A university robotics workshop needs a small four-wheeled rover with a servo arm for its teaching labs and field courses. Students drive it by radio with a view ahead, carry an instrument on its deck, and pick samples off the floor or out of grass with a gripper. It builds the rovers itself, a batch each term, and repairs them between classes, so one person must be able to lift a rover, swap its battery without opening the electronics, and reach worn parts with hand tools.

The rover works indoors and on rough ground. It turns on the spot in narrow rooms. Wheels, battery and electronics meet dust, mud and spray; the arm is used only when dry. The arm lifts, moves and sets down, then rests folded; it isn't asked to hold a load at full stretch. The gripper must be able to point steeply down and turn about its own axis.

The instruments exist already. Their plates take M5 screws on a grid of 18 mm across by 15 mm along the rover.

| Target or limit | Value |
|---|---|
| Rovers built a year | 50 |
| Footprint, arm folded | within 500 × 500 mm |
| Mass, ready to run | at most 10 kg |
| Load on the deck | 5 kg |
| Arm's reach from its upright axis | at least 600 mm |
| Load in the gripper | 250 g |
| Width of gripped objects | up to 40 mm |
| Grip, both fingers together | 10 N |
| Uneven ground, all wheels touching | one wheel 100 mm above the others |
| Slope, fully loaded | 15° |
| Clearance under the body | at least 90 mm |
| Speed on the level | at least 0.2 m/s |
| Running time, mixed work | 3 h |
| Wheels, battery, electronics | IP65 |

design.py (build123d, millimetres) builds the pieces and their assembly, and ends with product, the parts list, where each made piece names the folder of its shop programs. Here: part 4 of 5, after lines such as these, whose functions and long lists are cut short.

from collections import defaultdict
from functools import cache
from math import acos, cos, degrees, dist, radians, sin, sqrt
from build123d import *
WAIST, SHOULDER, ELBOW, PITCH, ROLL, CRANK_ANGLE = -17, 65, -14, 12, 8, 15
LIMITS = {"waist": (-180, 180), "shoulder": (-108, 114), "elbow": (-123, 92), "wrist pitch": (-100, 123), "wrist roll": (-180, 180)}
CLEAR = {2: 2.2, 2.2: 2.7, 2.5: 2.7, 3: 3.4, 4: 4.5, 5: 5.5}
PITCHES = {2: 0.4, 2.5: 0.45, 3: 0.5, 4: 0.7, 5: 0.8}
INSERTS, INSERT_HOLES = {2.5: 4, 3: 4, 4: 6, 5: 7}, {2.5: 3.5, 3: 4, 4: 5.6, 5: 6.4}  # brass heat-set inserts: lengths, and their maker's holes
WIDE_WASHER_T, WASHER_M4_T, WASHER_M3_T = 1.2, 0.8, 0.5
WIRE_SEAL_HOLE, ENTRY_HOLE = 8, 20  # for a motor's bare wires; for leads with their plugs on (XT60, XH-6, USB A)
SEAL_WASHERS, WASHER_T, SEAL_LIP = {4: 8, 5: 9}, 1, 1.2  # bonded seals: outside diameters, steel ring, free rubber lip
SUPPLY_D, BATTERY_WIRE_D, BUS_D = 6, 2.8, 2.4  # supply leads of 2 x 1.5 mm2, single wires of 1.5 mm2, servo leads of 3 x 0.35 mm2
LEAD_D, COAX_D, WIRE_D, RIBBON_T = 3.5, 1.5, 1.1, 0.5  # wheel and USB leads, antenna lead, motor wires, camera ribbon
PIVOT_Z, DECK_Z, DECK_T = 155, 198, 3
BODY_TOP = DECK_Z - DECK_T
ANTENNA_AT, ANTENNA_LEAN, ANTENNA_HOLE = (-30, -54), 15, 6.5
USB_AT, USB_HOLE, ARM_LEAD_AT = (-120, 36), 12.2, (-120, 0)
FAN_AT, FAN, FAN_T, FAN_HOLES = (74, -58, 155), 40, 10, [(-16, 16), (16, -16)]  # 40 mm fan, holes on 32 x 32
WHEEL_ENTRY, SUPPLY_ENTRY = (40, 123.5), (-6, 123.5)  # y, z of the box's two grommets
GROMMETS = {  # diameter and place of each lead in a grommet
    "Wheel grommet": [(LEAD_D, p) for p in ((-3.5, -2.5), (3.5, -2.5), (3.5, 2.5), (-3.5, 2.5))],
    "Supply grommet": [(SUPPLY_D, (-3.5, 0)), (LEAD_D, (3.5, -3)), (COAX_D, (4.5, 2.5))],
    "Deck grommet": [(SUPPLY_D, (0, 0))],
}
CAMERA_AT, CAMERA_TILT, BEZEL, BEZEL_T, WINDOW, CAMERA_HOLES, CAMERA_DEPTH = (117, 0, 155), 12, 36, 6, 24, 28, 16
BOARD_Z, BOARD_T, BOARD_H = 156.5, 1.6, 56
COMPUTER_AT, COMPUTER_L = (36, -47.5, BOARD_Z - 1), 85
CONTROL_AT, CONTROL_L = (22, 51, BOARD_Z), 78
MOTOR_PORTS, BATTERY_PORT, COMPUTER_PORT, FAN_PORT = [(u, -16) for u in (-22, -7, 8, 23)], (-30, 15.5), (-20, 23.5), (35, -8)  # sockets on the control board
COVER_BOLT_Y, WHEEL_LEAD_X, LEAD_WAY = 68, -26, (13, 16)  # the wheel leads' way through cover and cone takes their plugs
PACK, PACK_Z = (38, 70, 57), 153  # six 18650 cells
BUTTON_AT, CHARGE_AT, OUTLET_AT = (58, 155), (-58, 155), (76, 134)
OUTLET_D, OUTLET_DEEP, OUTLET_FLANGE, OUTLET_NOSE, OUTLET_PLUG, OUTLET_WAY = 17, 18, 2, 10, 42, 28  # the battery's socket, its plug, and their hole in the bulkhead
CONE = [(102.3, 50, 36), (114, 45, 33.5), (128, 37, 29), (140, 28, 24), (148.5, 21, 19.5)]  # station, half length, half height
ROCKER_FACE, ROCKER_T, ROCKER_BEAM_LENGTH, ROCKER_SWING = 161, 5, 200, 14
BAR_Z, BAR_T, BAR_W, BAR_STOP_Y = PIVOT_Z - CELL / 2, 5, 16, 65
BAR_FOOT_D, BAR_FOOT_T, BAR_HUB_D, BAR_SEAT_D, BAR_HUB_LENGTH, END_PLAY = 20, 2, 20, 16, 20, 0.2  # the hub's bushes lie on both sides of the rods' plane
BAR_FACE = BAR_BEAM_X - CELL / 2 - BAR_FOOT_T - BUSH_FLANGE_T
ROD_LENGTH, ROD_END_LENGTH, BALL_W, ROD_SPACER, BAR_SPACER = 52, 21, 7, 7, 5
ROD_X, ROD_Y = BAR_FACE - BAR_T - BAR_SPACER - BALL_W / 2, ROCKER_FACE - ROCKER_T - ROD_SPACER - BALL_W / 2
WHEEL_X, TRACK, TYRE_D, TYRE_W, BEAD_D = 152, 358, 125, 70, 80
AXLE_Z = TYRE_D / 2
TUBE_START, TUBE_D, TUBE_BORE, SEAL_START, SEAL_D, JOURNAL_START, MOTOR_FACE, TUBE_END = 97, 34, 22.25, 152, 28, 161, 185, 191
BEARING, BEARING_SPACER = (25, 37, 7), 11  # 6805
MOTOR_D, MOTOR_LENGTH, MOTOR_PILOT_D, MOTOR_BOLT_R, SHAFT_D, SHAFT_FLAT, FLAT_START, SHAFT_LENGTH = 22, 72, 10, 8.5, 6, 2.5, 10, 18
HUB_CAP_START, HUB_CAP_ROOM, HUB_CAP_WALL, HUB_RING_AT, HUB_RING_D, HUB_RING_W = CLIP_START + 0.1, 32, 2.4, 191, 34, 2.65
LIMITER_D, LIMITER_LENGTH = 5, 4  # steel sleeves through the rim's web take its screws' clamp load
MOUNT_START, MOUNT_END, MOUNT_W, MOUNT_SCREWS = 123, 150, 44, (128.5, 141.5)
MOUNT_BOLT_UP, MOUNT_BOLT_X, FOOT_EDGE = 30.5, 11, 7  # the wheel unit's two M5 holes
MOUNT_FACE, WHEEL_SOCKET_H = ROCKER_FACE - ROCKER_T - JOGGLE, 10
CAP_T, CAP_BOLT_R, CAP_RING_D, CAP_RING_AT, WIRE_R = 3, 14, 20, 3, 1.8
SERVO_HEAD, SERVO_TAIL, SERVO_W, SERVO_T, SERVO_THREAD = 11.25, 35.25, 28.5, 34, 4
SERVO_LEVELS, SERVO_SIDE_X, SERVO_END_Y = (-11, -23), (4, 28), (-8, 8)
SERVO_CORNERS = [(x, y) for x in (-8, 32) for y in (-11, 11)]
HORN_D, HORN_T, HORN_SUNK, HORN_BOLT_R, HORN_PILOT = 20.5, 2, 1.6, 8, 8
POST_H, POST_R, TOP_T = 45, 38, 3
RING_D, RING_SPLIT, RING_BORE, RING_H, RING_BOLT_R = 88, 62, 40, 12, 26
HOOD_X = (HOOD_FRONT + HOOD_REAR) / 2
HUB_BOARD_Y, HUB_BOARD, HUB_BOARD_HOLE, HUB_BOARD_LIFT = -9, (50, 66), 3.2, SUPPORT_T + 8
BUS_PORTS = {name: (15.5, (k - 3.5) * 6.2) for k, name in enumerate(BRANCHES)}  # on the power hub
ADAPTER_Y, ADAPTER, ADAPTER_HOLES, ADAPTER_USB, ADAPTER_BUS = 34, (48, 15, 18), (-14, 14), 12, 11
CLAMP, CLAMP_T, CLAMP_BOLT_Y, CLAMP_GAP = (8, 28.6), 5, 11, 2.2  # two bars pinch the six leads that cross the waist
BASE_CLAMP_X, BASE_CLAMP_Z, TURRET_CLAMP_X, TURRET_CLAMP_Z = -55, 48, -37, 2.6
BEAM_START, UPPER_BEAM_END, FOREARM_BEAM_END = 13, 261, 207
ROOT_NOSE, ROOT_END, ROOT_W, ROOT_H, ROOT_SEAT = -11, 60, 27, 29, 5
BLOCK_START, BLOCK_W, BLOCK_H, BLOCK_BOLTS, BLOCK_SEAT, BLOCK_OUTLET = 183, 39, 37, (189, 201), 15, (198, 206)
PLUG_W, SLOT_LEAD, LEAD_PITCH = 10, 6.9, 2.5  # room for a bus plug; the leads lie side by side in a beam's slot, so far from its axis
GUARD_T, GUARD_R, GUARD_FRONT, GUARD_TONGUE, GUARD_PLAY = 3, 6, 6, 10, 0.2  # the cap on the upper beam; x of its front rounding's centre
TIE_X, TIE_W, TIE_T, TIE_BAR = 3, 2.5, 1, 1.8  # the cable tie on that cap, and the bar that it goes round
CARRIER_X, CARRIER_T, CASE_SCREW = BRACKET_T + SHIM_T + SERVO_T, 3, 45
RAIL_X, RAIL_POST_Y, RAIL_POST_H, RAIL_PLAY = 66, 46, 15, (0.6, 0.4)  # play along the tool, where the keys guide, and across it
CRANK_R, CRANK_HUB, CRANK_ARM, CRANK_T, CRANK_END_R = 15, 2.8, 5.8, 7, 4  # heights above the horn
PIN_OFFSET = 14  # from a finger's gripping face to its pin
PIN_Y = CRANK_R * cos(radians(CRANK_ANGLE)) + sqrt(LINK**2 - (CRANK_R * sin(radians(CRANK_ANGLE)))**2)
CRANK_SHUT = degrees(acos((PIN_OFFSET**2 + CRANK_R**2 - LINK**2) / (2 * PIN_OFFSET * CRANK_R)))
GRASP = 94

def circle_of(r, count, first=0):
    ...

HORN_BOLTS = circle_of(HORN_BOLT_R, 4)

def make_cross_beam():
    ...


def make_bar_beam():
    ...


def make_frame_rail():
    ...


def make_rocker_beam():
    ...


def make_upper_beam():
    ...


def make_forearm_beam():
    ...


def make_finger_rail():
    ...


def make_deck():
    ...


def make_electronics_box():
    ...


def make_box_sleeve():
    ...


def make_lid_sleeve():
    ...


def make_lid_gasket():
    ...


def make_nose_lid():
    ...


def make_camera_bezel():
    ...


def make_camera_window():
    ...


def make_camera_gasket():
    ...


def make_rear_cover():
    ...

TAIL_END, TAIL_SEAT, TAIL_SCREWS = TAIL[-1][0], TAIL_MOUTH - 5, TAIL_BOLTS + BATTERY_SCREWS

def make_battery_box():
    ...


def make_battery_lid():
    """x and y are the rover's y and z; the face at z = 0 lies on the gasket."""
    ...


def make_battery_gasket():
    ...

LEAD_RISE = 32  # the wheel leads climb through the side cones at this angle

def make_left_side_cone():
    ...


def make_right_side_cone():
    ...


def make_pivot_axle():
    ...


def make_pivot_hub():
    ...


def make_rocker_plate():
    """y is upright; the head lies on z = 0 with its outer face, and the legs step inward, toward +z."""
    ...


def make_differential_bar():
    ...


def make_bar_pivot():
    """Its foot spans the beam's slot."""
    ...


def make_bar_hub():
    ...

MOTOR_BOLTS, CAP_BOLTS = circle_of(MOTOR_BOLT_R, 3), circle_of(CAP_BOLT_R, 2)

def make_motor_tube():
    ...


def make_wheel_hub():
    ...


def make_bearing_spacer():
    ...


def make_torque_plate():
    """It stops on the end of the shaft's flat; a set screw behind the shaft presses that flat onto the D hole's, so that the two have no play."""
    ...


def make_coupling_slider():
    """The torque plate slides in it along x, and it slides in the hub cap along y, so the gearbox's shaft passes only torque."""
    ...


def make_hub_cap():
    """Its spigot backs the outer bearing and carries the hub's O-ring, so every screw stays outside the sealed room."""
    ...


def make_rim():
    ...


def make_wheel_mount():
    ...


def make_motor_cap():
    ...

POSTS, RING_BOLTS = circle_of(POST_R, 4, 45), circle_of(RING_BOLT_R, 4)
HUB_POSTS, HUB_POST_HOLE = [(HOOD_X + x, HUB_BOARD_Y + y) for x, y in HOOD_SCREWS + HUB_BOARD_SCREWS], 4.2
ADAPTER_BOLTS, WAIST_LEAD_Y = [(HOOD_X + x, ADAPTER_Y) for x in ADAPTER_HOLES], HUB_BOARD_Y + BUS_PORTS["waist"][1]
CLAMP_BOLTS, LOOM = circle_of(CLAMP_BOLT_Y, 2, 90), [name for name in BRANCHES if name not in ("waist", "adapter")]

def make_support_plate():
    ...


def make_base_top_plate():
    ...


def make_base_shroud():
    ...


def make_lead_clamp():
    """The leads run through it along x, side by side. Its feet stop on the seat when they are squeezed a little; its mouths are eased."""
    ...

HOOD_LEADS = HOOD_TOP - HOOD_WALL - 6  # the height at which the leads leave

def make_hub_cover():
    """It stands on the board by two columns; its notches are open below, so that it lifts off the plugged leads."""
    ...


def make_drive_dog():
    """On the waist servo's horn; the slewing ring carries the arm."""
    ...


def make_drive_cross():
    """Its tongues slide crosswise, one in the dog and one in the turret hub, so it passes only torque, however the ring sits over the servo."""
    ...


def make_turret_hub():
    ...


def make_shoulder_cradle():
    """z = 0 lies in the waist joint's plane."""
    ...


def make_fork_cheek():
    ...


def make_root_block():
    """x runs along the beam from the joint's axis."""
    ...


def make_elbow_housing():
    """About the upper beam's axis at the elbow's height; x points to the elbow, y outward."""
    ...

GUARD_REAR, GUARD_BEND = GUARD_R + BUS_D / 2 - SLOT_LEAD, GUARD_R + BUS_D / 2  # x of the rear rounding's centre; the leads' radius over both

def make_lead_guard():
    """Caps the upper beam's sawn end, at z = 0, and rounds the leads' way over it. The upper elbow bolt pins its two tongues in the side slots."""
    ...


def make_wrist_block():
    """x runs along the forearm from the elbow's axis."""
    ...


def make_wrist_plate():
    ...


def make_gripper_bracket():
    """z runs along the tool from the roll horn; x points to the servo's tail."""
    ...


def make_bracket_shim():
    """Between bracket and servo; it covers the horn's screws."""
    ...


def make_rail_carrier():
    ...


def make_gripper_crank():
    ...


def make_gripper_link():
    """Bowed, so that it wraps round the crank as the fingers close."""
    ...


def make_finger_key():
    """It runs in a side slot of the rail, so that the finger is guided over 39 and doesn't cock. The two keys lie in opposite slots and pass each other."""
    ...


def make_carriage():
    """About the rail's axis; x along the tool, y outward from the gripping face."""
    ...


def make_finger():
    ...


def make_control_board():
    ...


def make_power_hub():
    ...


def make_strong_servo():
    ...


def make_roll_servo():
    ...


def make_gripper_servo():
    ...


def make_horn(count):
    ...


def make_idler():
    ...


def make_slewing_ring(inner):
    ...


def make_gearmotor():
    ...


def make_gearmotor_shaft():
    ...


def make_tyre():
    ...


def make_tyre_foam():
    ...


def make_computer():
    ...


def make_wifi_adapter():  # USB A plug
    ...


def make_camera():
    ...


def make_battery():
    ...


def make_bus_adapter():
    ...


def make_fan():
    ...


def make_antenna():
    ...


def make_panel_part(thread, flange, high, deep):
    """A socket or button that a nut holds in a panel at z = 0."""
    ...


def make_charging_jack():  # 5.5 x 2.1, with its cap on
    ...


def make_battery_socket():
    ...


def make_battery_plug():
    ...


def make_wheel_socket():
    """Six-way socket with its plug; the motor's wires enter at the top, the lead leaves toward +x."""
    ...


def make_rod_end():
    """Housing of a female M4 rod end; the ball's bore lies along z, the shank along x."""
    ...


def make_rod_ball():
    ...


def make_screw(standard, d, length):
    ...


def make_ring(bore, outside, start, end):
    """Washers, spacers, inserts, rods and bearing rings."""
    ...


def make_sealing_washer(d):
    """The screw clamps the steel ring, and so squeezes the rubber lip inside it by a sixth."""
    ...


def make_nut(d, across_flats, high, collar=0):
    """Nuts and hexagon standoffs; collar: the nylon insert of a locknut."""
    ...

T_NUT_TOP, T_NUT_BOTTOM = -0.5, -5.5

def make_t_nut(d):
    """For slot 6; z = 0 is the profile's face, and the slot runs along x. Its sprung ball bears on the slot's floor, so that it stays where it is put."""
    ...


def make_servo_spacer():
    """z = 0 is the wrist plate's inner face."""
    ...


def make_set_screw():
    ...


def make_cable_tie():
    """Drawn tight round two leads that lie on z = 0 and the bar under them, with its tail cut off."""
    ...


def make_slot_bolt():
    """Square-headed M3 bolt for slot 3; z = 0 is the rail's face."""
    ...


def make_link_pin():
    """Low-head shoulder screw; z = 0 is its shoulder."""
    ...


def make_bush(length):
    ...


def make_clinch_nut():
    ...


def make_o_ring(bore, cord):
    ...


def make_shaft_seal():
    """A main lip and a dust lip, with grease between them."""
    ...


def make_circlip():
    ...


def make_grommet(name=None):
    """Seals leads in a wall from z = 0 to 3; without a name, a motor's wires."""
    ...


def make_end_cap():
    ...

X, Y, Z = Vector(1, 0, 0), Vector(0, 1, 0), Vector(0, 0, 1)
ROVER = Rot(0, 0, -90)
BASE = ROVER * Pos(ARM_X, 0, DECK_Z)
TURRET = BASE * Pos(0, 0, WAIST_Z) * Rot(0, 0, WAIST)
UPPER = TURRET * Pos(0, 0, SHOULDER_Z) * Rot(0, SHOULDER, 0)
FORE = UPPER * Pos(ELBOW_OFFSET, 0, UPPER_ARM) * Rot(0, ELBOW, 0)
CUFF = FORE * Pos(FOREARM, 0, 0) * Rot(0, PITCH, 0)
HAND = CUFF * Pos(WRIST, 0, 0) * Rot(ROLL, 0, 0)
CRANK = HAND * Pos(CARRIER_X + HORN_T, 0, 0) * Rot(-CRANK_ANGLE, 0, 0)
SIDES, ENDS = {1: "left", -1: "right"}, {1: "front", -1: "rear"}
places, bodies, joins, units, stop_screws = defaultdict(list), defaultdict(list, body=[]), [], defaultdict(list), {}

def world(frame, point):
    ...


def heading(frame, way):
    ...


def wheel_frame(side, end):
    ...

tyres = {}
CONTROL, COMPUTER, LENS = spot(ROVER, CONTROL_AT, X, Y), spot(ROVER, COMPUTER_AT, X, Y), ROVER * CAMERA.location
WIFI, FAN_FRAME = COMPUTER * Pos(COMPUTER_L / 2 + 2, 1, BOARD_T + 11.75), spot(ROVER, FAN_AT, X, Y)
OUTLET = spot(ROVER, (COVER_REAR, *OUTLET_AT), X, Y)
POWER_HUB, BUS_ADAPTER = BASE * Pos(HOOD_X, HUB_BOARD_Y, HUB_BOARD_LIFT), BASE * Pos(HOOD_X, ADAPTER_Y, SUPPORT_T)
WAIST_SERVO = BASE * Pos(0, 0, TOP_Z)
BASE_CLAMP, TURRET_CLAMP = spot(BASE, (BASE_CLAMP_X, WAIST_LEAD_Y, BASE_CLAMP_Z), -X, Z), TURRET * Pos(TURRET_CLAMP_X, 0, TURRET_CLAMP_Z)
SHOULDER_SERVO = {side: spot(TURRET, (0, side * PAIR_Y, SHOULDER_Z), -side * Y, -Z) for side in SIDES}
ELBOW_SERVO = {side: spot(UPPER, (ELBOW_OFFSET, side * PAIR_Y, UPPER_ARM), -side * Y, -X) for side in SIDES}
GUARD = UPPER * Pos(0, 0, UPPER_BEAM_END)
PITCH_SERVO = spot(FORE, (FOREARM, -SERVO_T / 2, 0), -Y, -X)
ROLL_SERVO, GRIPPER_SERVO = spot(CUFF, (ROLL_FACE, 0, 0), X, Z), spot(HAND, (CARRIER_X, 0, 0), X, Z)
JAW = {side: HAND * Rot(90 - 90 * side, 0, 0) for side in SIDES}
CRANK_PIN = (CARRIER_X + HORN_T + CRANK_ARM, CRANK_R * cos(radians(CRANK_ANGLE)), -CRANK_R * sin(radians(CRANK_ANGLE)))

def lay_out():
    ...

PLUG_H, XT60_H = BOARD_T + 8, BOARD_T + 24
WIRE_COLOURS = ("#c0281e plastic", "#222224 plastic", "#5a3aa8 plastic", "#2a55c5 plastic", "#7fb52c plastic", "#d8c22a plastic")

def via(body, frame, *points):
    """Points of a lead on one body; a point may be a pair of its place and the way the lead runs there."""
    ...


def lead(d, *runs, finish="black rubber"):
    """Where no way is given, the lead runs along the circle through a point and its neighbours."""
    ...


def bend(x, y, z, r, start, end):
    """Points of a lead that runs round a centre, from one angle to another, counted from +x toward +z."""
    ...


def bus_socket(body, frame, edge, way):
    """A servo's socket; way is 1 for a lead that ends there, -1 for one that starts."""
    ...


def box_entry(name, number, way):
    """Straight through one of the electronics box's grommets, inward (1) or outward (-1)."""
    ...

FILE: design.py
def wheel_leads(side, end, number):
    rocker, (u, v), hole = f"{SIDES[side]} rocker", MOTOR_PORTS[number], GROMMETS["Wheel grommet"][number][1]
    y, z, lane = CONTROL_AT[1] + u, BOARD_Z + v, WHEEL_LEAD_X + 2 * end
    entry, low = WHEEL_ENTRY[0] + hole[0], WHEEL_ENTRY[1] + hole[1]
    rise = Vector(0, side * cos(radians(LEAD_RISE)), sin(radians(LEAD_RISE)))
    flank = lambda *points: [(x, side * station, up) for x, station, up in points]
    reach = 33 if side > 0 else 46
    bight = (reach + dist((y, z), (entry, low)) / 2, (y + entry) / 2, (z + low) / 2)
    inside = via("body", CONTROL, ((u, v, PLUG_H), Z)) + via("body", ROVER, ((reach, y, z), X), bight, ((reach, entry, low), -X))
    under = [((-10, entry, low), -X), *([(lane, 62, low + 6), (lane, 82, 143)] if side > 0 else [(lane, 18, low + 7), (lane, -30, 136), (lane, -76, 141)])]
    cone = [(Vector(lane, side * CONE[0][0], PIVOT_Z) + rise * run, rise) for run in (-4, 32)]
    over = [(-15, 146, 186), (10, 151, 184), (46, 152, 164)] if end > 0 else [(-34, 146, 185), (-48, 151, 172), (-54, 151, 148)]
    socket_z, socket_at = AXLE_Z + MOUNT_BOLT_UP, MOUNT_START - WHEEL_SOCKET_H / 2
    leg = [*flank((end * 76, 141, 130), (end * 112, 126, 120), (end * 141, 119, 119)), ((end * WHEEL_X, side * socket_at, socket_z + 8), -Z)]
    leads = [lead(LEAD_D, inside, box_entry("Wheel grommet", number, -1), via("body", ROVER, *under, *cone), via(rocker, ROVER, *flank(*over), *leg))]
    for k, ((a, b), colour) in enumerate(zip(circle_of(WIRE_R, len(WIRE_COLOURS)), WIRE_COLOURS)):
        cap, pin = TUBE_START - CAP_T, (k - 2.5) * 2
        leads.append(lead(WIRE_D, via(rocker, wheel_frame(side, end), ((a, b, MOTOR_FACE - MOTOR_LENGTH - 6), -Z), ((a, b, cap - 2), -Z), (11, pin * 0.7, cap - 13 + a),
                                      (24 - a, pin, cap + 1), ((MOUNT_BOLT_UP, pin, MOUNT_START - WHEEL_SOCKET_H), Z)), finish=colour))
    return leads


def battery_leads():
    """Inside the battery: the button switches the red wire to the socket, and a thin black one is its lamp's return."""
    body = lambda *points: via("body", ROVER, *points)
    (y, z), terminals, wide, (red, black) = BUTTON_AT, TAIL_END + 28, PACK[1] / 2, WIRE_COLOURS[:2]
    pole = lambda across_pins: via("body", OUTLET, ((across_pins, across_pins, -OUTLET_DEEP), Z))
    return [lead(BATTERY_WIRE_D, body(((-153, wide, z), Y), ((-153, y - 15, z), Y), ((terminals, y - 4, z), -X)), finish=red),
            lead(BATTERY_WIRE_D, body(((terminals, y + 4, z), X), (-154, 71, 158), ((-164, 81, 158), -X), (-175, 80, 147)), pole(2.5), finish=red),
            lead(BATTERY_WIRE_D, body(((-172, wide, 143), Y), (-175, 60, 135)), pole(-2.5), finish=black),
            lead(WIRE_D, body(((-156, wide, z + 5), Y), ((-156, y - 8, z + 5), Y), ((terminals, y, z + 5), -X)), finish=black),
            *[lead(BUS_D, body(((TAIL_END + 13, CHARGE_AT[0], CHARGE_AT[1] + up), X), ((-160, -wide, z + up), Y)), finish=colour) for up, colour in ((1.5, red), (-1.5, black))]]


def rover_leads():
    body = lambda *points: via("body", ROVER, *points)
    plug = lambda up: via("body", OUTLET, ((0, up * (SUPPLY_D / 2 + 0.2), OUTLET_PLUG), Z))
    return [
        # Both supply leads lie in a loop under the deck, long enough to draw the battery's plug out of the bulkhead
        lead(SUPPLY_D, plug(-1), body(((-82, 55, 127), -Y), ((-103, 34, 123), -X), ((-124, 13, 120), -Y), ((-103, -8, 117), X), (-66, -9, 116), (-30, -9.5, 119)), box_entry("Supply grommet", 0, 1),
             body(((48, -9.5, 123.5), X), (75, 6, 148)), via("body", CONTROL, *[((*BATTERY_PORT, up), -Z) for up in (XT60_H, PLUG_H + 2)])),
        lead(SUPPLY_D, plug(1), body(((-82, 55, 138), -Y), (-90, 18, 138), ((-94, -20, 138), -Y), ((-113, -42, 138), -X), (-133, -23, 147), ((*ARM_LEAD_AT, BODY_TOP - 8), Z), ((*ARM_LEAD_AT, DECK_Z), Z)),
             via("body", POWER_HUB, ((-HUB_BOARD[0] / 2 - 24, 2, BOARD_T + 6), X), ((-HUB_BOARD[0] / 2, 0, BOARD_T + 4), X))),
        lead(LEAD_D, via("body", CONTROL, ((*COMPUTER_PORT, PLUG_H), Z)), body((56, 30, 181), (74, 8, 179), (64, -30, 172), (64, -60, 178)), via("body", COMPUTER, ((-30, 24.5, BOARD_T + 8.5), -Z))),
        # The fan's lead lies in a coil, and the camera's ribbon in two folds, so that the lid can be laid down in front of the rover with both plugged in
        lead(2 * WIRE_D, via("body", CONTROL, ((*FAN_PORT, PLUG_H), Z)), body((50, 85, 150), (71, 76, 163), *[((76 + 3 * k, 55 - v, 163 + u), Vector(0, -u, -v)) for k, (u, v) in enumerate(2 * circle_of(19, 4)) if k < 5], (86, 14, 182)),
             via("body", FAN_FRAME, ((FAN / 2, 10, FAN_T / 2), -X))),
        lead(RIBBON_T, via("body", COMPUTER, ((2.75, -16.5, BOARD_T + 5.5), Z)),
             body(((53, -53, 139), -Y), ((53, -89, 139), -Y), ((58, -94, 139), X), ((63, -89, 139), Y), ((63, -38, 139), Y), ((83, 4, 133), Y), ((83, 54, 131), Y), ((88, 59, 131), X), ((93, 54, 131), -Y), ((93, 6, 131), -Y)),
             via("body", LENS, ((0, -15, -CAMERA_DEPTH - BOARD_T - 1.2), Y)), finish="white plastic"),
        lead(COAX_D, via("body", WIFI, ((44, 0, 0), X)), body((56, 52, 157), (63, 42, 154), (59, 16, 142), (46, 2, 131), (30, -1.5, 127)), box_entry("Supply grommet", 2, -1),
             body((-5, -5, 130), (-15, -22, 131), (-17, -46, 137), (-20, -54, 158), ((*ANTENNA_AT, DECK_Z - 10), Z))),
        lead(LEAD_D, via("body", COMPUTER, ((COMPUTER_L / 2 + 2, 1, BOARD_T + 3.5), X)), body(((41, 11, 143), -Z), (34, 2, 124)), box_entry("Supply grommet", 1, -1),
             body((-28, 1, 119), (-66, 8, 118), (-96, 14, 121), (-114, 28, 137), (-120, 36, 160), ((*USB_AT, DECK_Z - 18), Z))),
        lead(LEAD_D, body(((*USB_AT, DECK_Z + 3), Z)), via("body", BUS_ADAPTER, ((-ADAPTER[0] / 2 - 28, 0, ADAPTER_USB), X), ((5 - ADAPTER[0] / 2, 0, ADAPTER_USB), X))),
    ]


def arm_leads():
    port = lambda name, way: via("body", POWER_HUB, ((*BUS_PORTS[name], PLUG_H), way * Z))
    shoulder = lambda side: bus_socket("turret", SHOULDER_SERVO[side], -side, 1)
    elbow = lambda side, face, way: bus_socket("upper arm", ELBOW_SERVO[side], -side * face, way)
    both = lambda *points: [*[(x, -y, z) for x, y, z in points], *reversed(points)]
    lane = lambda name: (LOOM.index(name) - (len(LOOM) - 1) / 2) * LEAD_PITCH
    clamped = lambda body, seat, y: via(body, seat, *[((end * CLAMP[0] / 2, y, CLAMP_GAP / 2), X) for end in (-1, 1)])

    def loom(name):
        """From the power hub to the base's clamp, and in a loop that lies low, under the folded arm, to the turret's. At half a turn either way it wraps the shroud."""
        (u, v), y = BUS_PORTS[name], lane(name)
        gather = lambda share: (1 - share) * (HUB_BOARD_Y + v) + share * (WAIST_LEAD_Y + y)
        twisted = lambda *points: [tuple(Vector(p) + Vector(way).normalized() * y) for p, way in points]
        return [*port(name, 1), *via("body", BASE, (HOOD_X + u + 7, gather(0.17), HOOD_LEADS - 0.5), (BASE_CLAMP_X - 7, gather(0.75), HOOD_LEADS + 3)), *clamped("body", BASE_CLAMP, y),
                *via("body", BASE, ((BASE_CLAMP_X - 11, WAIST_LEAD_Y + y, BASE_CLAMP_Z + 14), -X),
                     *twisted(((-94, -18, 55), (0, 2, 1)), ((-128, -27, 47), (0, 1, 3)), ((-154, -1, 39), Z), ((-130, 29, 47), (0, 1, 3)), ((-94, 30, 56), (0, 2, 1)))),
                *via("turret", TURRET, (-60, y, -1)), *clamped("turret", TURRET_CLAMP, y)]

    def up_beam(name):
        """An S under the shoulder, which the arm draws out as it folds back; then through the root block and along the upper beam's rear slot."""
        y, floor = lane(name), TURRET_CLAMP_Z + CLAMP_GAP / 2
        return [*loom(name), *via("turret", TURRET, *bend(-10, y, floor + 8, 8, -90, 90), *bend(-19, y, floor + 24.5, 8.5, 270, 180)),
                *via("upper arm", UPPER, *[((-SLOT_LEAD, y, z), Z) for z in (ROOT_NOSE - 2, UPPER_BEAM_END + GUARD_T - GUARD_R)])]

    def along_forearm(name):
        """Over the guard, where it is tied, and into a bight between the elbow's servos, which the forearm draws out toward either limit."""
        y, down, centre = lane(name), GUARD_FRONT + GUARD_BEND, GUARD_T - GUARD_R
        return [*up_beam(name), *via("upper arm", GUARD, *bend(GUARD_REAR, y, centre, GUARD_BEND, 135, 90), *bend(GUARD_FRONT, y, centre, GUARD_BEND, 90, 0)),
                *via("upper arm", UPPER, *bend(down + 7.5, y, 222, 7.5, 180, 360), ((down + 15, y, 244), Z)),
                *via("forearm", FORE, *[((x, y, SLOT_LEAD), X) for x in (ROOT_NOSE - 2, BLOCK_OUTLET[0] - 3)], ((202.5, y, 14.5), Z))]
    runs = [
        [via("body", BUS_ADAPTER, ((ADAPTER_BUS, 0, ADAPTER[2] - 5), Z), ((ADAPTER_BUS, 0, ADAPTER[2]), Z), ((13, -10.5, HOOD_LEADS - 2), -Y)), port("adapter", -1)],
        [port("waist", 1), via("body", BASE, ((-71, WAIST_LEAD_Y, HOOD_LEADS), X), ((-62, WAIST_LEAD_Y, 19), -Z), *[((x, WAIST_LEAD_Y, 7), X) for x in (-51, 7)]), bus_socket("body", WAIST_SERVO, -1, 1)],
        *[[loom(f"{name} shoulder"), via("turret", TURRET, (-27, side * 8.8, 4.2), (-24.5, side * 15.5, 6.5), (-28, side * 28, 15), (-30, side * 38.5, 20.5), (-26.5, side * 45.3, 22.5), ((-19, side * 47.6, 23), X)), shoulder(side)] for side, name in SIDES.items()],
        [up_beam("right elbow"), via("upper arm", UPPER, (-6.2, -3.9, 263), (-1.5, -7, 268.5), (6, -18, 271), (9, -38, 270), (14, -59, 269), (28, -63, 267), (34, -52, 262)), elbow(-1, 1, 1)],
        [up_beam("left elbow"), via("upper arm", UPPER, (-6.2, 3.9, 263), (-1, 6.5, 269), (9, 13, 272), (24, 24, 274), (29, 40, 278), (32, 53, 275), (34, 52, 264)), elbow(1, 1, 1)],
        # The elbow pair's link carries only data and ground; it crosses under the bight
        [elbow(-1, -1, -1), via("upper arm", UPPER, *both((33, 52, 234), (26, 51, 224), (17, 30, 214), (14, 10, 209))), elbow(1, -1, 1)],
        # Both leads leave the wrist block sideways, behind the roll servo's sweep, and stay outside the wrist plate's
        [along_forearm("wrist pitch"), via("forearm", FORE, (203.5, 5, 23), (207, 19, 26), (218, 28, 23), (229, 28, 15.5), ((232.5, 20, 12.3), Vector(0.3, -1, -0.1))), bus_socket("forearm", PITCH_SERVO, -1, 1)],
        [along_forearm("roll and gripper"), via("forearm", FORE, (201.5, 7, 22), (203, 20, 22), (213, 26, 10), (230, 26, 1)),
         via("wrist", CUFF, (-2, 29, 1), (6, 41, 5), (16, 43, 2), (23, 33, 3), (28, 20, 7.5), (31, 14, 13)), bus_socket("wrist", ROLL_SERVO, -1, 1)],
        # One turn round the gripper lets the wrist roll half round each way
        [bus_socket("wrist", ROLL_SERVO, 1, -1), via("wrist", CUFF, (28, -12, 13.5), (26.5, -20, 4.5), (35, -30, 5), (52, -26, 20)),
         via("hand", HAND, (-1, -27, 31), (7, -40, 22), (12, -38, 4), (11, -17, -16), (11, 13, -14), (11, 31, 5), (7, 31, 21), (7, 18, 19)), bus_socket("hand", GRIPPER_SERVO, -1, 1)],
    ]
    return [lead(BUS_D, *run) for run in runs]


def cables():
    wheels = [(side, end) for side in (-1, 1) for end in ENDS]
    return [*battery_leads(), *rover_leads(), *[each for number, pair in enumerate(wheels) for each in wheel_leads(*pair, number)], *arm_leads()]


# ======== Parts list

GREY, BLACK, ANODISED, ALUMINIUM, STEEL, BLACKENED = "#8d9494 plastic", "#222224 plastic", "black anodised", "aluminium", "stainless steel", "blackened steel"
SHEET, PROFILE, BAR = "aluminium 5052-H32", "aluminium 6063-T6", "aluminium 6061-T6"
MADE = {  # material, finish
    "Cross beam": (PROFILE, ANODISED), "Bar beam": (PROFILE, ANODISED), "Frame rail": (PROFILE, ANODISED), "Rocker beam": (PROFILE, ANODISED),
    "Upper beam": (PROFILE, ANODISED), "Forearm beam": (PROFILE, ANODISED), "Finger rail": (PROFILE, ANODISED),
    "Deck": (SHEET, ANODISED), "Rocker plate": (SHEET, ANODISED), "Differential bar": (SHEET, ANODISED), "Support plate": (SHEET, ANODISED), "Base top plate": (SHEET, ANODISED),
    "Fork cheek": (SHEET, ANODISED), "Wrist plate": (SHEET, ANODISED), "Rail carrier": (SHEET, ANODISED),
    "Torque plate": ("stainless steel 420", STEEL), "Battery gasket": ("foam", "#6f7575 plastic"), "Gripper link": (SHEET, ANODISED), "Camera window": ("acrylic", "clear"), "Lid gasket": ("foam", "#6f7575 plastic"),
    "Electronics box": ("PETG", GREY), "Nose lid": ("PETG", GREY), "Rear cover": ("PETG", GREY), "Battery box": ("PETG", GREY), "Left side cone": ("PETG", GREY),
    "Camera bezel": ("PETG", BLACK), "Rim": ("PETG", BLACK), "Wheel mount": ("PETG", BLACK), "Motor cap": ("PETG", BLACK), "Base shroud": ("PETG", BLACK),
    "Shoulder cradle": ("PETG", BLACK), "Root block": ("PETG", BLACK), "Elbow housing": ("PETG", BLACK), "Wrist block": ("PETG", BLACK), "Carriage": ("PETG", BLACK), "Finger": ("PETG", BLACK),
    "Motor tube": (BAR, ALUMINIUM), "Wheel hub": (BAR, ALUMINIUM), "Bearing spacer": (BAR, ALUMINIUM), "Pivot hub": (BAR, ANODISED), "Turret hub": (BAR, ALUMINIUM),
    "Pivot axle": ("stainless steel 420", STEEL),  # the bar is bought hardened and tempered, to a yield of 600 MPa
    "Bar pivot": ("stainless steel 304", STEEL), "Gripper bracket": (BAR, ANODISED), "Gripper crank": (BAR, ANODISED),
    "Control board": ("FR4", "green"), "Power hub": ("FR4", "green"), "Camera gasket": ("foam", BLACK),
    "Right side cone": ("PETG", GREY), "Battery lid": ("PETG", GREY), "Hub cover": ("PETG", BLACK), "Drive dog": (BAR, ALUMINIUM), "Bar hub": (BAR, ALUMINIUM),
    "Hub cap": (BAR, ALUMINIUM), "Coupling slider": ("acetal (POM)", BLACK), "Drive cross": ("acetal (POM)", BLACK), "Box sleeve": (BAR, ALUMINIUM), "Lid sleeve": (BAR, ALUMINIUM),
    "Lead guard": ("PETG", BLACK), "Lead clamp": ("PETG", BLACK), "Finger key": ("stainless spring steel 301", "black paint"), "Bracket shim": (SHEET, ANODISED),
}
SCREW_KINDS = {"Cap": "ISO4762", "Button": "ISO7380", "Countersunk": "ISO10642", "Tapping": "TAPPING", "Set": "ISO4026"}
STRONG = "Dynamixel XM430-W350 smart servo, 12 V 2.3 A, 353.5:1, 4.1 Nm, 12-bit encoder"
LIGHT = "Dynamixel XL430-W250 smart servo, 12 V 1.4 A, 258.5:1, 1.5 Nm, 12-bit encoder"
GEARMOTOR = "DC gear motor 12 V 1.4 A, 73.1:1, 1 Nm at 40 rpm, with 12-count magnetic encoder"
SLEWING_RING, ROD_END = "four-point ball slewing ring bearing 40 x 88 x 12, steel wire races in aluminium rings, sealed", "rod end M4 female, stainless"


def screw(name):
    d, length = name.split()[-1].lstrip("M").split("x")
    return make_screw(SCREW_KINDS[name.split()[0]], float(d), float(length))


def thread(d, start, end, male=False, pitch=None):
    return {"male": male, "d": d, "pitch": pitch or PITCHES[d], "from": list(start), "to": list(end)}


def axial(d, start, end, points=((0, 0),), **more):
    return [thread(d, (*p, start), (*p, end), **more) for p in points]


def unit(name, finish, material, grams, threads=None, **more):
    return {"bought": name, "finish": finish, "material": material, "grams": grams, **({"threads": threads} if threads else {}), **more}


CASE_THREADS = [*[thread(2.5, (x, side * SERVO_W / 2, z), (x, side * (SERVO_W / 2 - SERVO_THREAD), z)) for x in SERVO_SIDE_X for z in SERVO_LEVELS for side in SIDES],
                *[thread(2.5, (SERVO_TAIL, y, z), (SERVO_TAIL - SERVO_THREAD, y, z)) for y in SERVO_END_Y for z in SERVO_LEVELS]]
BOUGHT = {
    "Strong servo": unit(STRONG, BLACK, "aluminium", 78, CASE_THREADS + axial(2.5, 0, -SERVO_THREAD, SERVO_CORNERS) + axial(2.5, -SERVO_T, SERVO_THREAD - SERVO_T, SERVO_CORNERS)),
    "Strong horn": unit(STRONG, ANODISED, "aluminium", 4, axial(2, HORN_T, -HORN_SUNK, circle_of(HORN_BOLT_R, 8))),
    "Idler": unit(STRONG, ANODISED, "aluminium", 3, axial(2, HORN_T, -HORN_SUNK, circle_of(HORN_BOLT_R, 8))),
    "Roll servo": unit(LIGHT, BLACK, "PA6-GF30", 54, CASE_THREADS), "Gripper servo": unit(LIGHT, BLACK, "PA6-GF30", 54, CASE_THREADS),
    "Light horn": unit(LIGHT, BLACK, "PA6-GF30", 3, axial(2, HORN_T, -HORN_SUNK, HORN_BOLTS)),
    "Slewing ring outer": unit(SLEWING_RING, ALUMINIUM, "aluminium", 92), "Slewing ring inner": unit(SLEWING_RING, ALUMINIUM, "aluminium", 59, axial(4, RING_H, 1, RING_BOLTS)),
    "Gearmotor": unit(GEARMOTOR, "zinc steel", "steel", 130, axial(2.5, 0, -5, MOTOR_BOLTS)), "Gearmotor shaft": unit(GEARMOTOR, STEEL, "steel", 5),
    "Bearing inner ring": {"bought": "BEARING 6805"}, "Bearing outer ring": {"bought": "BEARING 6805"},
    "Shaft seal": unit("rotary shaft seal 28 x 37 x 4 with dust lip, NBR", "black rubber", "rubber NBR", 3), "Circlip": unit("circlip DIN 471 25 x 1.2, stainless", STEEL, "stainless spring steel 301", 2, flexible=True),
    "Hub O-ring": {"bought": "ORING 34x2"}, "Cap O-ring": {"bought": "ORING 20x1.5"},
    **{name: unit(f"slit sealing grommet for cables of {', '.join(str(d) for d, _ in leads)} mm in a {ENTRY_HOLE} mm hole, EPDM", "black rubber", "rubber EPDM", 2) for name, leads in GROMMETS.items()},
    "Wire seal": unit(f"six-hole sealing grommet for {WIRE_D} mm wires in an {WIRE_SEAL_HOLE} mm hole, EPDM", "black rubber", "rubber EPDM", 0.3),
    **{f"Sealing washer M{d}": unit(f"self-centring bonded seal M{d}, {outside} x {WASHER_T}, NBR", "black rubber", "rubber NBR", 0.2) for d, outside in SEAL_WASHERS.items()},
    "Tyre": unit("all-terrain model tyre 125 x 70", "black rubber", "rubber NR", 165), "Tyre foam": unit("foam insert for a 125 x 70 tyre", "dark grey plastic", "foam", 18),
    "Pivot bush": unit("flanged polymer plain bearing 10 x 12 x 10", "dark grey plastic", "acetal (POM)", 0.6),
    "Rod end": unit(ROD_END, STEEL, "stainless steel 304", 7, [thread(4, (ROD_END_LENGTH, 0, 0), (ROD_END_LENGTH - 12, 0, 0))]), "Rod end ball": unit(ROD_END, STEEL, "stainless steel 304", 2),
    "Link rod": {"bought": "ROD M4x30"}, "Thin nut M4": {"bought": "ISO4035 M4"}, "Locknut M4": {"bought": "ISO10511 M4"},
    "Rod spacer": unit(f"spacer 4.2 x 8 x {ROD_SPACER}, stainless", STEEL, "stainless steel 304", 2), "Bar spacer": unit(f"spacer 4.2 x 8 x {BAR_SPACER}, stainless", STEEL, "stainless steel 304", 1.4),
    "Servo spacer": unit("press-in spacer 2.7 x 5 x 4.75 with knurled shank, steel", BLACKENED, "steel", 0.6),
    "Compression limiter": unit(f"knurled compression limiter {CLEAR[3]} x {LIMITER_D} x {LIMITER_LENGTH}, stainless", STEEL, "stainless steel 304", 0.3),
    "Cable tie": unit(f"cable tie {TIE_W} x 100, black", BLACK, "PA6", 0.1, flexible=True), "Nut M2.5": {"bought": "ISO4032 M2.5", "material": "stainless steel 304", "finish": BLACKENED},
    "Washer M3": {"bought": "ISO7089 M3", "material": "stainless steel 304", "finish": STEEL}, "Washer M4": {"bought": "ISO7089 M4"}, "Washer M5": {"bought": "ISO7089 M5"}, "Wide washer M5": unit("washer ISO 7093 M5, stainless", STEEL, "stainless steel 304", 1.5),
    **{f"T-nut M{d}": unit(f"T-slot nut M{d} with sprung ball, for slot 6", "zinc steel", "steel", 2.7, axial(d, T_NUT_TOP, T_NUT_BOTTOM)) for d in (3, 4, 5)},
    "Case screw": unit(f"button head case screw M2.5 x {CASE_SCREW}", BLACKENED, "steel", 1.5, axial(2.5, -20, -CASE_SCREW, male=True)),
    "Wheel socket": unit("sealed six-way socket with its keyed plug, 3 A", BLACK, "PA6", 3),
    "End cap": unit("end cap with ribbed pegs for a 20 x 40 profile", BLACK, "PA6", 3), "Clinch nut M5": {"bought": "CLINCH M5"}, "Board standoff": {"bought": f"STANDOFF M3x{HUB_BOARD_LIFT}"},
    **{f"Insert M{d}": {"bought": f"INSERT M{d}x{INSERTS[d]}"} for d in (2.5, 3)},
    **{f"Insert M{d}": unit(f"brass heat-set insert M{d} x {INSERTS[d]} for a {INSERT_HOLES[d]} mm hole", "brass", "brass", grams, axial(d, 0, -INSERTS[d])) for d, grams in ((4, 0.7), (5, 0.9))},
    "Base post": unit("hexagon standoff M4 x 45, aluminium", ALUMINIUM, "aluminium", 4, axial(4, 0, POST_H)), "Rail post": unit("hexagon standoff M3 x 15, aluminium", ANODISED, "aluminium", 1, axial(3, 0, RAIL_POST_H)),

    "Slot bolt": unit("square-head slot bolt M3 x 6, stainless", STEEL, "stainless steel 304", 0.6, axial(3, 0, 5, male=True)),
    "Link pin": unit("low-head shoulder screw 4 x 2.3, M3 x 3 with locking patch", BLACKENED, "steel", 0.7, axial(3, 0, CRANK_HUB - CRANK_ARM, male=True)),
    "Computer": unit("Raspberry Pi 3 B+ single-board computer, 5 V 2.5 A, with heat sink", "#2f7d45 plastic", "FR4", 50),
    "Wireless adapter": unit("USB wireless adapter 2.4 GHz, 5 V 0.3 A", BLACK, "ABS", 9), "Camera": unit("camera module 5 megapixels with 170 degree lens, 3.3 V", BLACK, "FR4", 14),
    "Bus adapter": unit("USB to TTL servo bus adapter, 5 V, in a case with two M3 bushes", BLACK, "ABS", 9, axial(3, 0, 6, [(x, 0) for x in ADAPTER_HOLES])),
    "Battery pack": unit("Li-ion battery pack 3S2P 11.1 V 5.8 Ah 20 A, with 20 A fuse, protection board, thermistor and a charging lead behind its own 3 A fuse and diode", "#2a55a5 plastic", "PVC", 320),
    "Battery socket": unit("sealed two-pole panel socket M17 with its gasket, 25 A, IP68", BLACK, "PA6", 12, [*axial(OUTLET_D, 0, -10, male=True, pitch=1), *axial(OUTLET_D, OUTLET_FLANGE, OUTLET_NOSE, male=True, pitch=1)]),
    "Battery plug": unit("sealed keyed two-pole plug with screw collar and two-way boot, 25 A, IP68", BLACK, "PA6", 18, axial(OUTLET_D, OUTLET_FLANGE, OUTLET_NOSE + 1, pitch=1)),
    "Socket nut": unit("panel nut M17 x 1", BLACK, "PA6", 1, axial(OUTLET_D, 0, 3, pitch=1)), "Fan": unit("fan 40 x 40 x 10, 5 V 0.1 A", BLACK, "PBT-GF30", 14),
    "Antenna": unit("swivel antenna 2.4 GHz on an RP-SMA bulkhead socket", BLACK, "ABS", 14, axial(6.35, 0, -10, male=True, pitch=0.706)), "Antenna nut": unit("SMA nut 1/4-36", "brass", "brass", 0.5, axial(6.35, 0, 2, pitch=0.706)),
    "USB socket": unit("sealed mini-USB panel socket M12", BLACK, "PA6", 8, axial(12, 0, -13, male=True, pitch=1)), "USB socket nut": unit("panel nut M12 x 1", BLACK, "PA6", 1, axial(12, 0, 3, pitch=1)),
    "Power button": unit("lit latching push-button switch 19 mm, 12 V 20 A, IP67", STEEL, "stainless steel 304", 24, axial(19, 0, -23, male=True, pitch=1)), "Button nut": unit("panel nut M19 x 1", STEEL, "brass", 3, axial(19, 0, 3, pitch=1)),
    "Charging jack": unit("sealed charging jack 5.5 x 2.1 with gasket and tethered cap, 12.6 V 5 A, IP67", BLACK, "PA6", 6, axial(8, 0, -8, male=True, pitch=1)), "Jack nut": unit("panel nut M8 x 1", STEEL, "brass", 1, axial(8, 0, 2, pitch=1)),
}


def hinge(name, on, moves, frame, point, axis, limits=None, **more):
    return {"name": name, "type": "hinge", "on": on, "moves": moves, "at": world(frame, point), "axis": heading(frame, axis), **({"range": list(limits)} if limits else {}), **more}


def arm_axis(name, on, moves, frame, axis, angle):
    return hinge(name, on, moves, frame, (0, 0, 0), axis, [limit - angle for limit in LIMITS[name]])


def drive(joint, rated, peak, speed):
    count = len(units[joint])
    return {"joint": joint, "by": units[joint][0], "rated": count * rated, "peak": count * peak, "speed": speed, "brake": False}


if __name__ == "__main__":
    order = lay_out()
    assembly = Compound(children=[
        places["Cross beam"][0] * make_cross_beam(),  # Cross beam-1
        places["Bar beam"][0] * make_bar_beam(),  # Bar beam-1
        *[place * make_frame_rail() for place in places["Frame rail"]],  # Frame rail
        *[place * make_rocker_beam() for place in places["Rocker beam"]],  # Rocker beam
        places["Upper beam"][0] * make_upper_beam(),  # Upper beam-1
        places["Forearm beam"][0] * make_forearm_beam(),  # Forearm beam-1
        places["Finger rail"][0] * make_finger_rail(),  # Finger rail-1
        places["Deck"][0] * make_deck(),  # Deck-1
        *[place * make_rocker_plate() for place in places["Rocker plate"]],  # Rocker plate
        places["Differential bar"][0] * make_differential_bar(),  # Differential bar-1
        places["Support plate"][0] * make_support_plate(),  # Support plate-1
        places["Base top plate"][0] * make_base_top_plate(),  # Base top plate-1
        *[place * make_fork_cheek() for place in places["Fork cheek"]],  # Fork cheek
        *[place * make_wrist_plate() for place in places["Wrist plate"]],  # Wrist plate
        places["Rail carrier"][0] * make_rail_carrier(),  # Rail carrier-1
        *[place * make_torque_plate() for place in places["Torque plate"]],  # Torque plate
        *[place * make_gripper_link() for place in places["Gripper link"]],  # Gripper link
        places["Camera window"][0] * make_camera_window(),  # Camera window-1
        places["Lid gasket"][0] * make_lid_gasket(),  # Lid gasket-1
        places["Electronics box"][0] * make_electronics_box(),  # Electronics box-1
        places["Nose lid"][0] * make_nose_lid(),  # Nose lid-1
        places["Rear cover"][0] * make_rear_cover(),  # Rear cover-1
        places["Battery box"][0] * make_battery_box(),  # Battery box-1
        places["Battery lid"][0] * make_battery_lid(),  # Battery lid-1
        places["Battery gasket"][0] * make_battery_gasket(),  # Battery gasket-1
        places["Left side cone"][0] * make_left_side_cone(),  # Left side cone-1
        places["Right side cone"][0] * make_right_side_cone(),  # Right side cone-1
        places["Camera bezel"][0] * make_camera_bezel(),  # Camera bezel-1
        *[place * make_rim() for place in places["Rim"]],  # Rim
        *[place * make_wheel_mount() for place in places["Wheel mount"]],  # Wheel mount
        *[place * make_motor_cap() for place in places["Motor cap"]],  # Motor cap
        places["Base shroud"][0] * make_base_shroud(),  # Base shroud-1
        places["Hub cover"][0] * make_hub_cover(),  # Hub cover-1
        places["Shoulder cradle"][0] * make_shoulder_cradle(),  # Shoulder cradle-1
        *[place * make_root_block() for place in places["Root block"]],  # Root block
        *[place * make_elbow_housing() for place in places["Elbow housing"]],  # Elbow housing
        places["Wrist block"][0] * make_wrist_block(),  # Wrist block-1
        *[place * make_carriage() for place in places["Carriage"]],  # Carriage
        *[place * make_finger() for place in places["Finger"]],  # Finger
        *[place * make_motor_tube() for place in places["Motor tube"]],  # Motor tube
        *[place * make_wheel_hub() for place in places["Wheel hub"]],  # Wheel hub
        *[place * make_bearing_spacer() for place in places["Bearing spacer"]],  # Bearing spacer
        *[place * make_pivot_hub() for place in places["Pivot hub"]],  # Pivot hub
        places["Turret hub"][0] * make_turret_hub(),  # Turret hub-1
        places["Drive dog"][0] * make_drive_dog(),  # Drive dog-1
        *[place * make_pivot_axle() for place in places["Pivot axle"]],  # Pivot axle
        places["Bar pivot"][0] * make_bar_pivot(),  # Bar pivot-1
        places["Bar hub"][0] * make_bar_hub(),  # Bar hub-1
        places["Gripper bracket"][0] * make_gripper_bracket(),  # Gripper bracket-1
        places["Gripper crank"][0] * make_gripper_crank(),  # Gripper crank-1
        places["Bracket shim"][0] * make_bracket_shim(),  # Bracket shim-1
        *[place * make_finger_key() for place in places["Finger key"]],  # Finger key
        *[place * make_hub_cap() for place in places["Hub cap"]],  # Hub cap
        *[place * make_coupling_slider() for place in places["Coupling slider"]],  # Coupling slider
        places["Drive cross"][0] * make_drive_cross(),  # Drive cross-1
        *[place * make_box_sleeve() for place in places["Box sleeve"]],  # Box sleeve
        *[place * make_lid_sleeve() for place in places["Lid sleeve"]],  # Lid sleeve
        places["Lead guard"][0] * make_lead_guard(),  # Lead guard-1
        *[place * make_lead_clamp() for place in places["Lead clamp"]],  # Lead clamp
        places["Control board"][0] * make_control_board(),  # Control board-1
        places["Power hub"][0] * make_power_hub(),  # Power hub-1
        places["Camera gasket"][0] * make_camera_gasket(),  # Camera gasket-1
        *[place * make_strong_servo() for place in places["Strong servo"]],  # Strong servo
        *[place * make_horn(8) for place in places["Strong horn"]],  # Strong horn
        places["Idler"][0] * make_idler(),  # Idler-1
        places["Roll servo"][0] * make_roll_servo(),  # Roll servo-1
        places["Gripper servo"][0] * make_gripper_servo(),  # Gripper servo-1
        *[place * make_horn(4) for place in places["Light horn"]],  # Light horn
        places["Slewing ring outer"][0] * make_slewing_ring(False),  # Slewing ring outer-1
        places["Slewing ring inner"][0] * make_slewing_ring(True),  # Slewing ring inner-1
        *[place * make_gearmotor() for place in places["Gearmotor"]],  # Gearmotor
        *[place * make_gearmotor_shaft() for place in places["Gearmotor shaft"]],  # Gearmotor shaft
        *[place * make_ring(BEARING[0], 28.8, 0, BEARING[2]) for place in places["Bearing inner ring"]],  # Bearing inner ring
        *[place * make_ring(28.9, BEARING[1], 0, BEARING[2]) for place in places["Bearing outer ring"]],  # Bearing outer ring
        *[place * make_shaft_seal() for place in places["Shaft seal"]],  # Shaft seal
        *[place * make_circlip() for place in places["Circlip"]],  # Circlip
        *[place * make_o_ring(HUB_RING_D, 2) for place in places["Hub O-ring"]],  # Hub O-ring
        *[place * make_o_ring(CAP_RING_D, 1.5) for place in places["Cap O-ring"]],  # Cap O-ring
        places["Wheel grommet"][0] * make_grommet("Wheel grommet"),  # Wheel grommet-1
        places["Supply grommet"][0] * make_grommet("Supply grommet"),  # Supply grommet-1
        places["Deck grommet"][0] * make_grommet("Deck grommet"),  # Deck grommet-1
        *[place * make_grommet() for place in places["Wire seal"]],  # Wire seal
        *[place * make_sealing_washer(4) for place in places["Sealing washer M4"]],  # Sealing washer M4
        *[place * make_sealing_washer(5) for place in places["Sealing washer M5"]],  # Sealing washer M5
        *[place * make_tyre() for place in places["Tyre"]],  # Tyre
        *[place * make_tyre_foam() for place in places["Tyre foam"]],  # Tyre foam
        *[place * make_bush(10) for place in places["Pivot bush"]],  # Pivot bush
        *[place * make_rod_end() for place in places["Rod end"]],  # Rod end
        *[place * make_rod_ball() for place in places["Rod end ball"]],  # Rod end ball
        *[place * make_ring(0, 4, -30, 0) for place in places["Link rod"]],  # Link rod
        *[place * make_nut(4, 7, 2) for place in places["Thin nut M4"]],  # Thin nut M4
        *[place * make_nut(4, 7, 3.2, 1.8) for place in places["Locknut M4"]],  # Locknut M4
        *[place * make_ring(4.2, 8, 0, ROD_SPACER) for place in places["Rod spacer"]],  # Rod spacer
        *[place * make_ring(4.2, 8, 0, BAR_SPACER) for place in places["Bar spacer"]],  # Bar spacer
        *[place * make_servo_spacer() for place in places["Servo spacer"]],  # Servo spacer
        *[place * make_ring(CLEAR[3], LIMITER_D + 0.06, 0, LIMITER_LENGTH) for place in places["Compression limiter"]],  # Compression limiter
        places["Cable tie"][0] * make_cable_tie(),  # Cable tie-1
        *[place * make_nut(2.5, 5, 2) for place in places["Nut M2.5"]],  # Nut M2.5
        *[place * make_ring(3.2, 7, 0, WASHER_M3_T) for place in places["Washer M3"]],  # Washer M3
        *[place * make_ring(4.3, 9, 0, WASHER_M4_T) for place in places["Washer M4"]],  # Washer M4
        *[place * make_ring(5.3, 10, 0, WASHER_T) for place in places["Washer M5"]],  # Washer M5
        *[place * make_ring(5.3, 15, 0, WIDE_WASHER_T) for place in places["Wide washer M5"]],  # Wide washer M5
        *[place * make_t_nut(3) for place in places["T-nut M3"]],  # T-nut M3
        *[place * make_t_nut(4) for place in places["T-nut M4"]],  # T-nut M4
        *[place * make_t_nut(5) for place in places["T-nut M5"]],  # T-nut M5
        *[place * make_screw("ISO7380", 2.5, CASE_SCREW) for place in places["Case screw"]],  # Case screw
        *[place * make_wheel_socket() for place in places["Wheel socket"]],  # Wheel socket
        *[place * make_end_cap() for place in places["End cap"]],  # End cap
        *[place * make_clinch_nut() for place in places["Clinch nut M5"]],  # Clinch nut M5
        *[place * make_ring(3, HUB_POST_HOLE, 0, HUB_BOARD_LIFT) for place in places["Board standoff"]],  # Board standoff
        *[place * make_ring(2.5, INSERT_HOLES[2.5], -INSERTS[2.5], 0) for place in places["Insert M2.5"]],  # Insert M2.5
        *[place * make_ring(3, INSERT_HOLES[3], -INSERTS[3], 0) for place in places["Insert M3"]],  # Insert M3
        *[place * make_ring(4, INSERT_HOLES[4], -INSERTS[4], 0) for place in places["Insert M4"]],  # Insert M4
        *[place * make_ring(5, INSERT_HOLES[5], -INSERTS[5], 0) for place in places["Insert M5"]],  # Insert M5
        *[place * make_nut(4, 7, POST_H) for place in places["Base post"]],  # Base post
        *[place * make_nut(3, 5.5, RAIL_POST_H) for place in places["Rail post"]],  # Rail post
        *[place * make_slot_bolt() for place in places["Slot bolt"]],  # Slot bolt
        *[place * make_link_pin() for place in places["Link pin"]],  # Link pin
        places["Computer"][0] * make_computer(),  # Computer-1
        places["Wireless adapter"][0] * make_wifi_adapter(),  # Wireless adapter-1
        places["Camera"][0] * make_camera(),  # Camera-1
        places["Bus adapter"][0] * make_bus_adapter(),  # Bus adapter-1
        places["Battery pack"][0] * make_battery(),  # Battery pack-1
        places["Battery socket"][0] * make_battery_socket(),  # Battery socket-1
        places["Socket nut"][0] * make_nut(OUTLET_D, 20, 3),  # Socket nut-1
        places["Battery plug"][0] * make_battery_plug(),  # Battery plug-1
        places["Fan"][0] * make_fan(),  # Fan-1
        places["Antenna"][0] * make_antenna(),  # Antenna-1
        places["Antenna nut"][0] * make_nut(6.35, 8, 2),  # Antenna nut-1
        places["USB socket"][0] * make_panel_part(12, 16, 4, 18),  # USB socket-1
        places["USB socket nut"][0] * make_nut(12, 15, 3),  # USB socket nut-1
        places["Power button"][0] * make_panel_part(19, 22, 2, 28),  # Power button-1
        places["Button nut"][0] * make_nut(19, 22, 3),  # Button nut-1
        places["Charging jack"][0] * make_charging_jack(),  # Charging jack-1
        places["Jack nut"][0] * make_nut(8, 11, 2),  # Jack nut-1
        *[place * screw("Button screw M2.5x6") for place in places["Button screw M2.5x6"]],  # Button screw M2.5x6
        *[place * screw("Button screw M3x6") for place in places["Button screw M3x6"]],  # Button screw M3x6
        *[place * screw("Button screw M3x8") for place in places["Button screw M3x8"]],  # Button screw M3x8
        *[place * screw("Button screw M3x30") for place in places["Button screw M3x30"]],  # Button screw M3x30
        *[place * screw("Button screw M4x10") for place in places["Button screw M4x10"]],  # Button screw M4x10
        *[place * screw("Button screw M4x16") for place in places["Button screw M4x16"]],  # Button screw M4x16
        *[place * screw("Button screw M4x20") for place in places["Button screw M4x20"]],  # Button screw M4x20
        *[place * screw("Button screw M5x8") for place in places["Button screw M5x8"]],  # Button screw M5x8
        *[place * screw("Button screw M5x10") for place in places["Button screw M5x10"]],  # Button screw M5x10
        *[place * screw("Button screw M5x12") for place in places["Button screw M5x12"]],  # Button screw M5x12
        *[place * screw("Button screw M5x16") for place in places["Button screw M5x16"]],  # Button screw M5x16
        *[place * screw("Button screw M5x20") for place in places["Button screw M5x20"]],  # Button screw M5x20
        *[place * screw("Button screw M5x30") for place in places["Button screw M5x30"]],  # Button screw M5x30
        *[place * screw("Cap screw M2x5") for place in places["Cap screw M2x5"]],  # Cap screw M2x5
        *[place * screw("Cap screw M2x8") for place in places["Cap screw M2x8"]],  # Cap screw M2x8
        *[place * screw("Cap screw M2x10") for place in places["Cap screw M2x10"]],  # Cap screw M2x10
        *[place * screw("Cap screw M2.5x6") for place in places["Cap screw M2.5x6"]],  # Cap screw M2.5x6
        *[place * screw("Cap screw M2.5x8") for place in places["Cap screw M2.5x8"]],  # Cap screw M2.5x8
        *[place * screw("Cap screw M2.5x10") for place in places["Cap screw M2.5x10"]],  # Cap screw M2.5x10
        *[place * screw("Cap screw M3x10") for place in places["Cap screw M3x10"]],  # Cap screw M3x10
        *[place * screw("Cap screw M3x16") for place in places["Cap screw M3x16"]],  # Cap screw M3x16
        *[place * screw("Cap screw M3x20") for place in places["Cap screw M3x20"]],  # Cap screw M3x20
        *[place * screw("Cap screw M4x16") for place in places["Cap screw M4x16"]],  # Cap screw M4x16
        *[place * screw("Cap screw M4x25") for place in places["Cap screw M4x25"]],  # Cap screw M4x25
        *[place * screw("Cap screw M4x35") for place in places["Cap screw M4x35"]],  # Cap screw M4x35
        *[place * screw("Cap screw M5x6") for place in places["Cap screw M5x6"]],  # Cap screw M5x6
        *[place * screw("Cap screw M5x10") for place in places["Cap screw M5x10"]],  # Cap screw M5x10
        *[place * screw("Cap screw M5x12") for place in places["Cap screw M5x12"]],  # Cap screw M5x12
        *[place * screw("Cap screw M5x45") for place in places["Cap screw M5x45"]],  # Cap screw M5x45
        *[place * screw("Countersunk screw M2.5x6") for place in places["Countersunk screw M2.5x6"]],  # Countersunk screw M2.5x6
        *[place * screw("Countersunk screw M2.5x12") for place in places["Countersunk screw M2.5x12"]],  # Countersunk screw M2.5x12
        *[place * screw("Countersunk screw M3x8") for place in places["Countersunk screw M3x8"]],  # Countersunk screw M3x8
        *[place * screw("Countersunk screw M4x10") for place in places["Countersunk screw M4x10"]],  # Countersunk screw M4x10
        *[place * make_set_screw() for place in places["Set screw M4x6"]],  # Set screw M4x6
        *[place * screw("Tapping screw 2.2x6.5") for place in places["Tapping screw 2.2x6.5"]],  # Tapping screw 2.2x6.5
        *[place * screw("Tapping screw 2.2x19") for place in places["Tapping screw 2.2x19"]],  # Tapping screw 2.2x19
    ])

    wheels = [(f"{ENDS[end]} {SIDES[side]} wheel", side, end) for side in SIDES for end in ENDS]
    product = {
        "name": "Rocker rover with a five-axis servo arm",
        "yearly": 50,
        "pieces": {**{name: {"folder": name.lower().replace(" ", "_"), "material": material, "finish": finish} for name, (material, finish) in MADE.items()}, **BOUGHT,
                   **{name: {"bought": f"{SCREW_KINDS[name.split()[0]]} {name.split()[-1]}", "material": "stainless steel 304", "finish": BLACKENED} for name in places if " screw " in name}},
        "bodies": dict(bodies),
        "joins": joins,
        # The arm's ranges are the limits set in its servos; within them the planner keeps the arm off the rover, the floor and itself
        "joints": [
            hinge("left rocker", "body", "left rocker", ROVER, (0, ROCKER_FACE - 20, PIVOT_Z), Y, (-ROCKER_SWING, ROCKER_SWING), lifted=True, holds_by="load"),
            hinge("right rocker", "body", "right rocker", ROVER, (0, 20 - ROCKER_FACE, PIVOT_Z), Y),
            hinge("differential", "body", "differential bar", ROVER, (BAR_FACE - BAR_HUB_LENGTH / 2, 0, BAR_Z), X),
            *[{"name": f"{name} rod", "type": "ball", "on": f"{name} rocker", "moves": f"{name} rod", "at": world(ROVER, (ROD_X, side * ROD_Y, PIVOT_Z)), "axis": [0, 0, 1]} for side, name in SIDES.items()],
            *[hinge(name, f"{SIDES[side]} rocker", name, ROVER, (end * WHEEL_X, side * TRACK / 2, AXLE_Z), Y) for name, side, end in wheels],
            arm_axis("waist", "body", "turret", TURRET, Z, WAIST),
            arm_axis("shoulder", "turret", "upper arm", UPPER, Y, SHOULDER),
            arm_axis("elbow", "upper arm", "forearm", FORE, Y, ELBOW),
            arm_axis("wrist pitch", "forearm", "wrist", CUFF, Y, PITCH),
            arm_axis("wrist roll", "wrist", "hand", HAND, X, ROLL),
            hinge("gripper", "hand", "crank", CRANK, (0, 0, 0), -X, (0, int(CRANK_SHUT) - CRANK_ANGLE)),
            *[hinge(f"{name} link", "crank", f"{name} link", JAW[side], Vector(CRANK_PIN) + X, X) for side, name in SIDES.items()],
            *[{"name": f"{name} finger", "type": "slide", "on": "hand", "moves": f"{name} finger", "at": world(JAW[side], (RAIL_X, PIN_Y - PIN_OFFSET / 2, 0)), "axis": heading(JAW[side], -Y)} for side, name in SIDES.items()],
        ],
        "loops": [*[{"between": [f"{name} rod", "differential bar"], "type": "ball", "at": world(ROVER, (ROD_X, side * ROD_Y, PIVOT_Z + ROD_LENGTH)), "axis": [0, 0, 1]} for side, name in SIDES.items()],
                  *[{"between": [f"{name} link", f"{name} finger"], "at": world(JAW[side], (CRANK_PIN[0] + 1, PIN_Y, 0)), "axis": heading(HAND, X)} for side, name in SIDES.items()]],
        "stops": [{"joint": "left rocker", "at": side * ROCKER_SWING, "between": ["Differential bar-1", stop_screws[side]]} for side in SIDES],
        # Servos: the peak is the stall torque at 12 V, of which a fifth is rated
        "drives": [*[drive(name, 1, 1.4, 240) for name, _, _ in wheels], *[drive(name, 0.82, 4.1, 276) for name in ("waist", "shoulder", "elbow", "wrist pitch")],
                   *[drive(name, 0.3, 1.5, 366) for name in ("wrist roll", "gripper")]],
        # Beyond about a third of its reach the arm lifts on more than the rated torque, so there it picks and places, and doesn't dwell; it rests folded
        "tools": [{"on": "Finger rail-1", "at": world(HAND, (GRASP, 0, 0)), "payload_kg": 0.25}],
        "rolls": {"along": heading(ROVER, X), "wheels": [[name, tyres[name]] for name, _, _ in wheels]},
        "carries": [{"on": ["Deck-1"], "newtons": 50}],
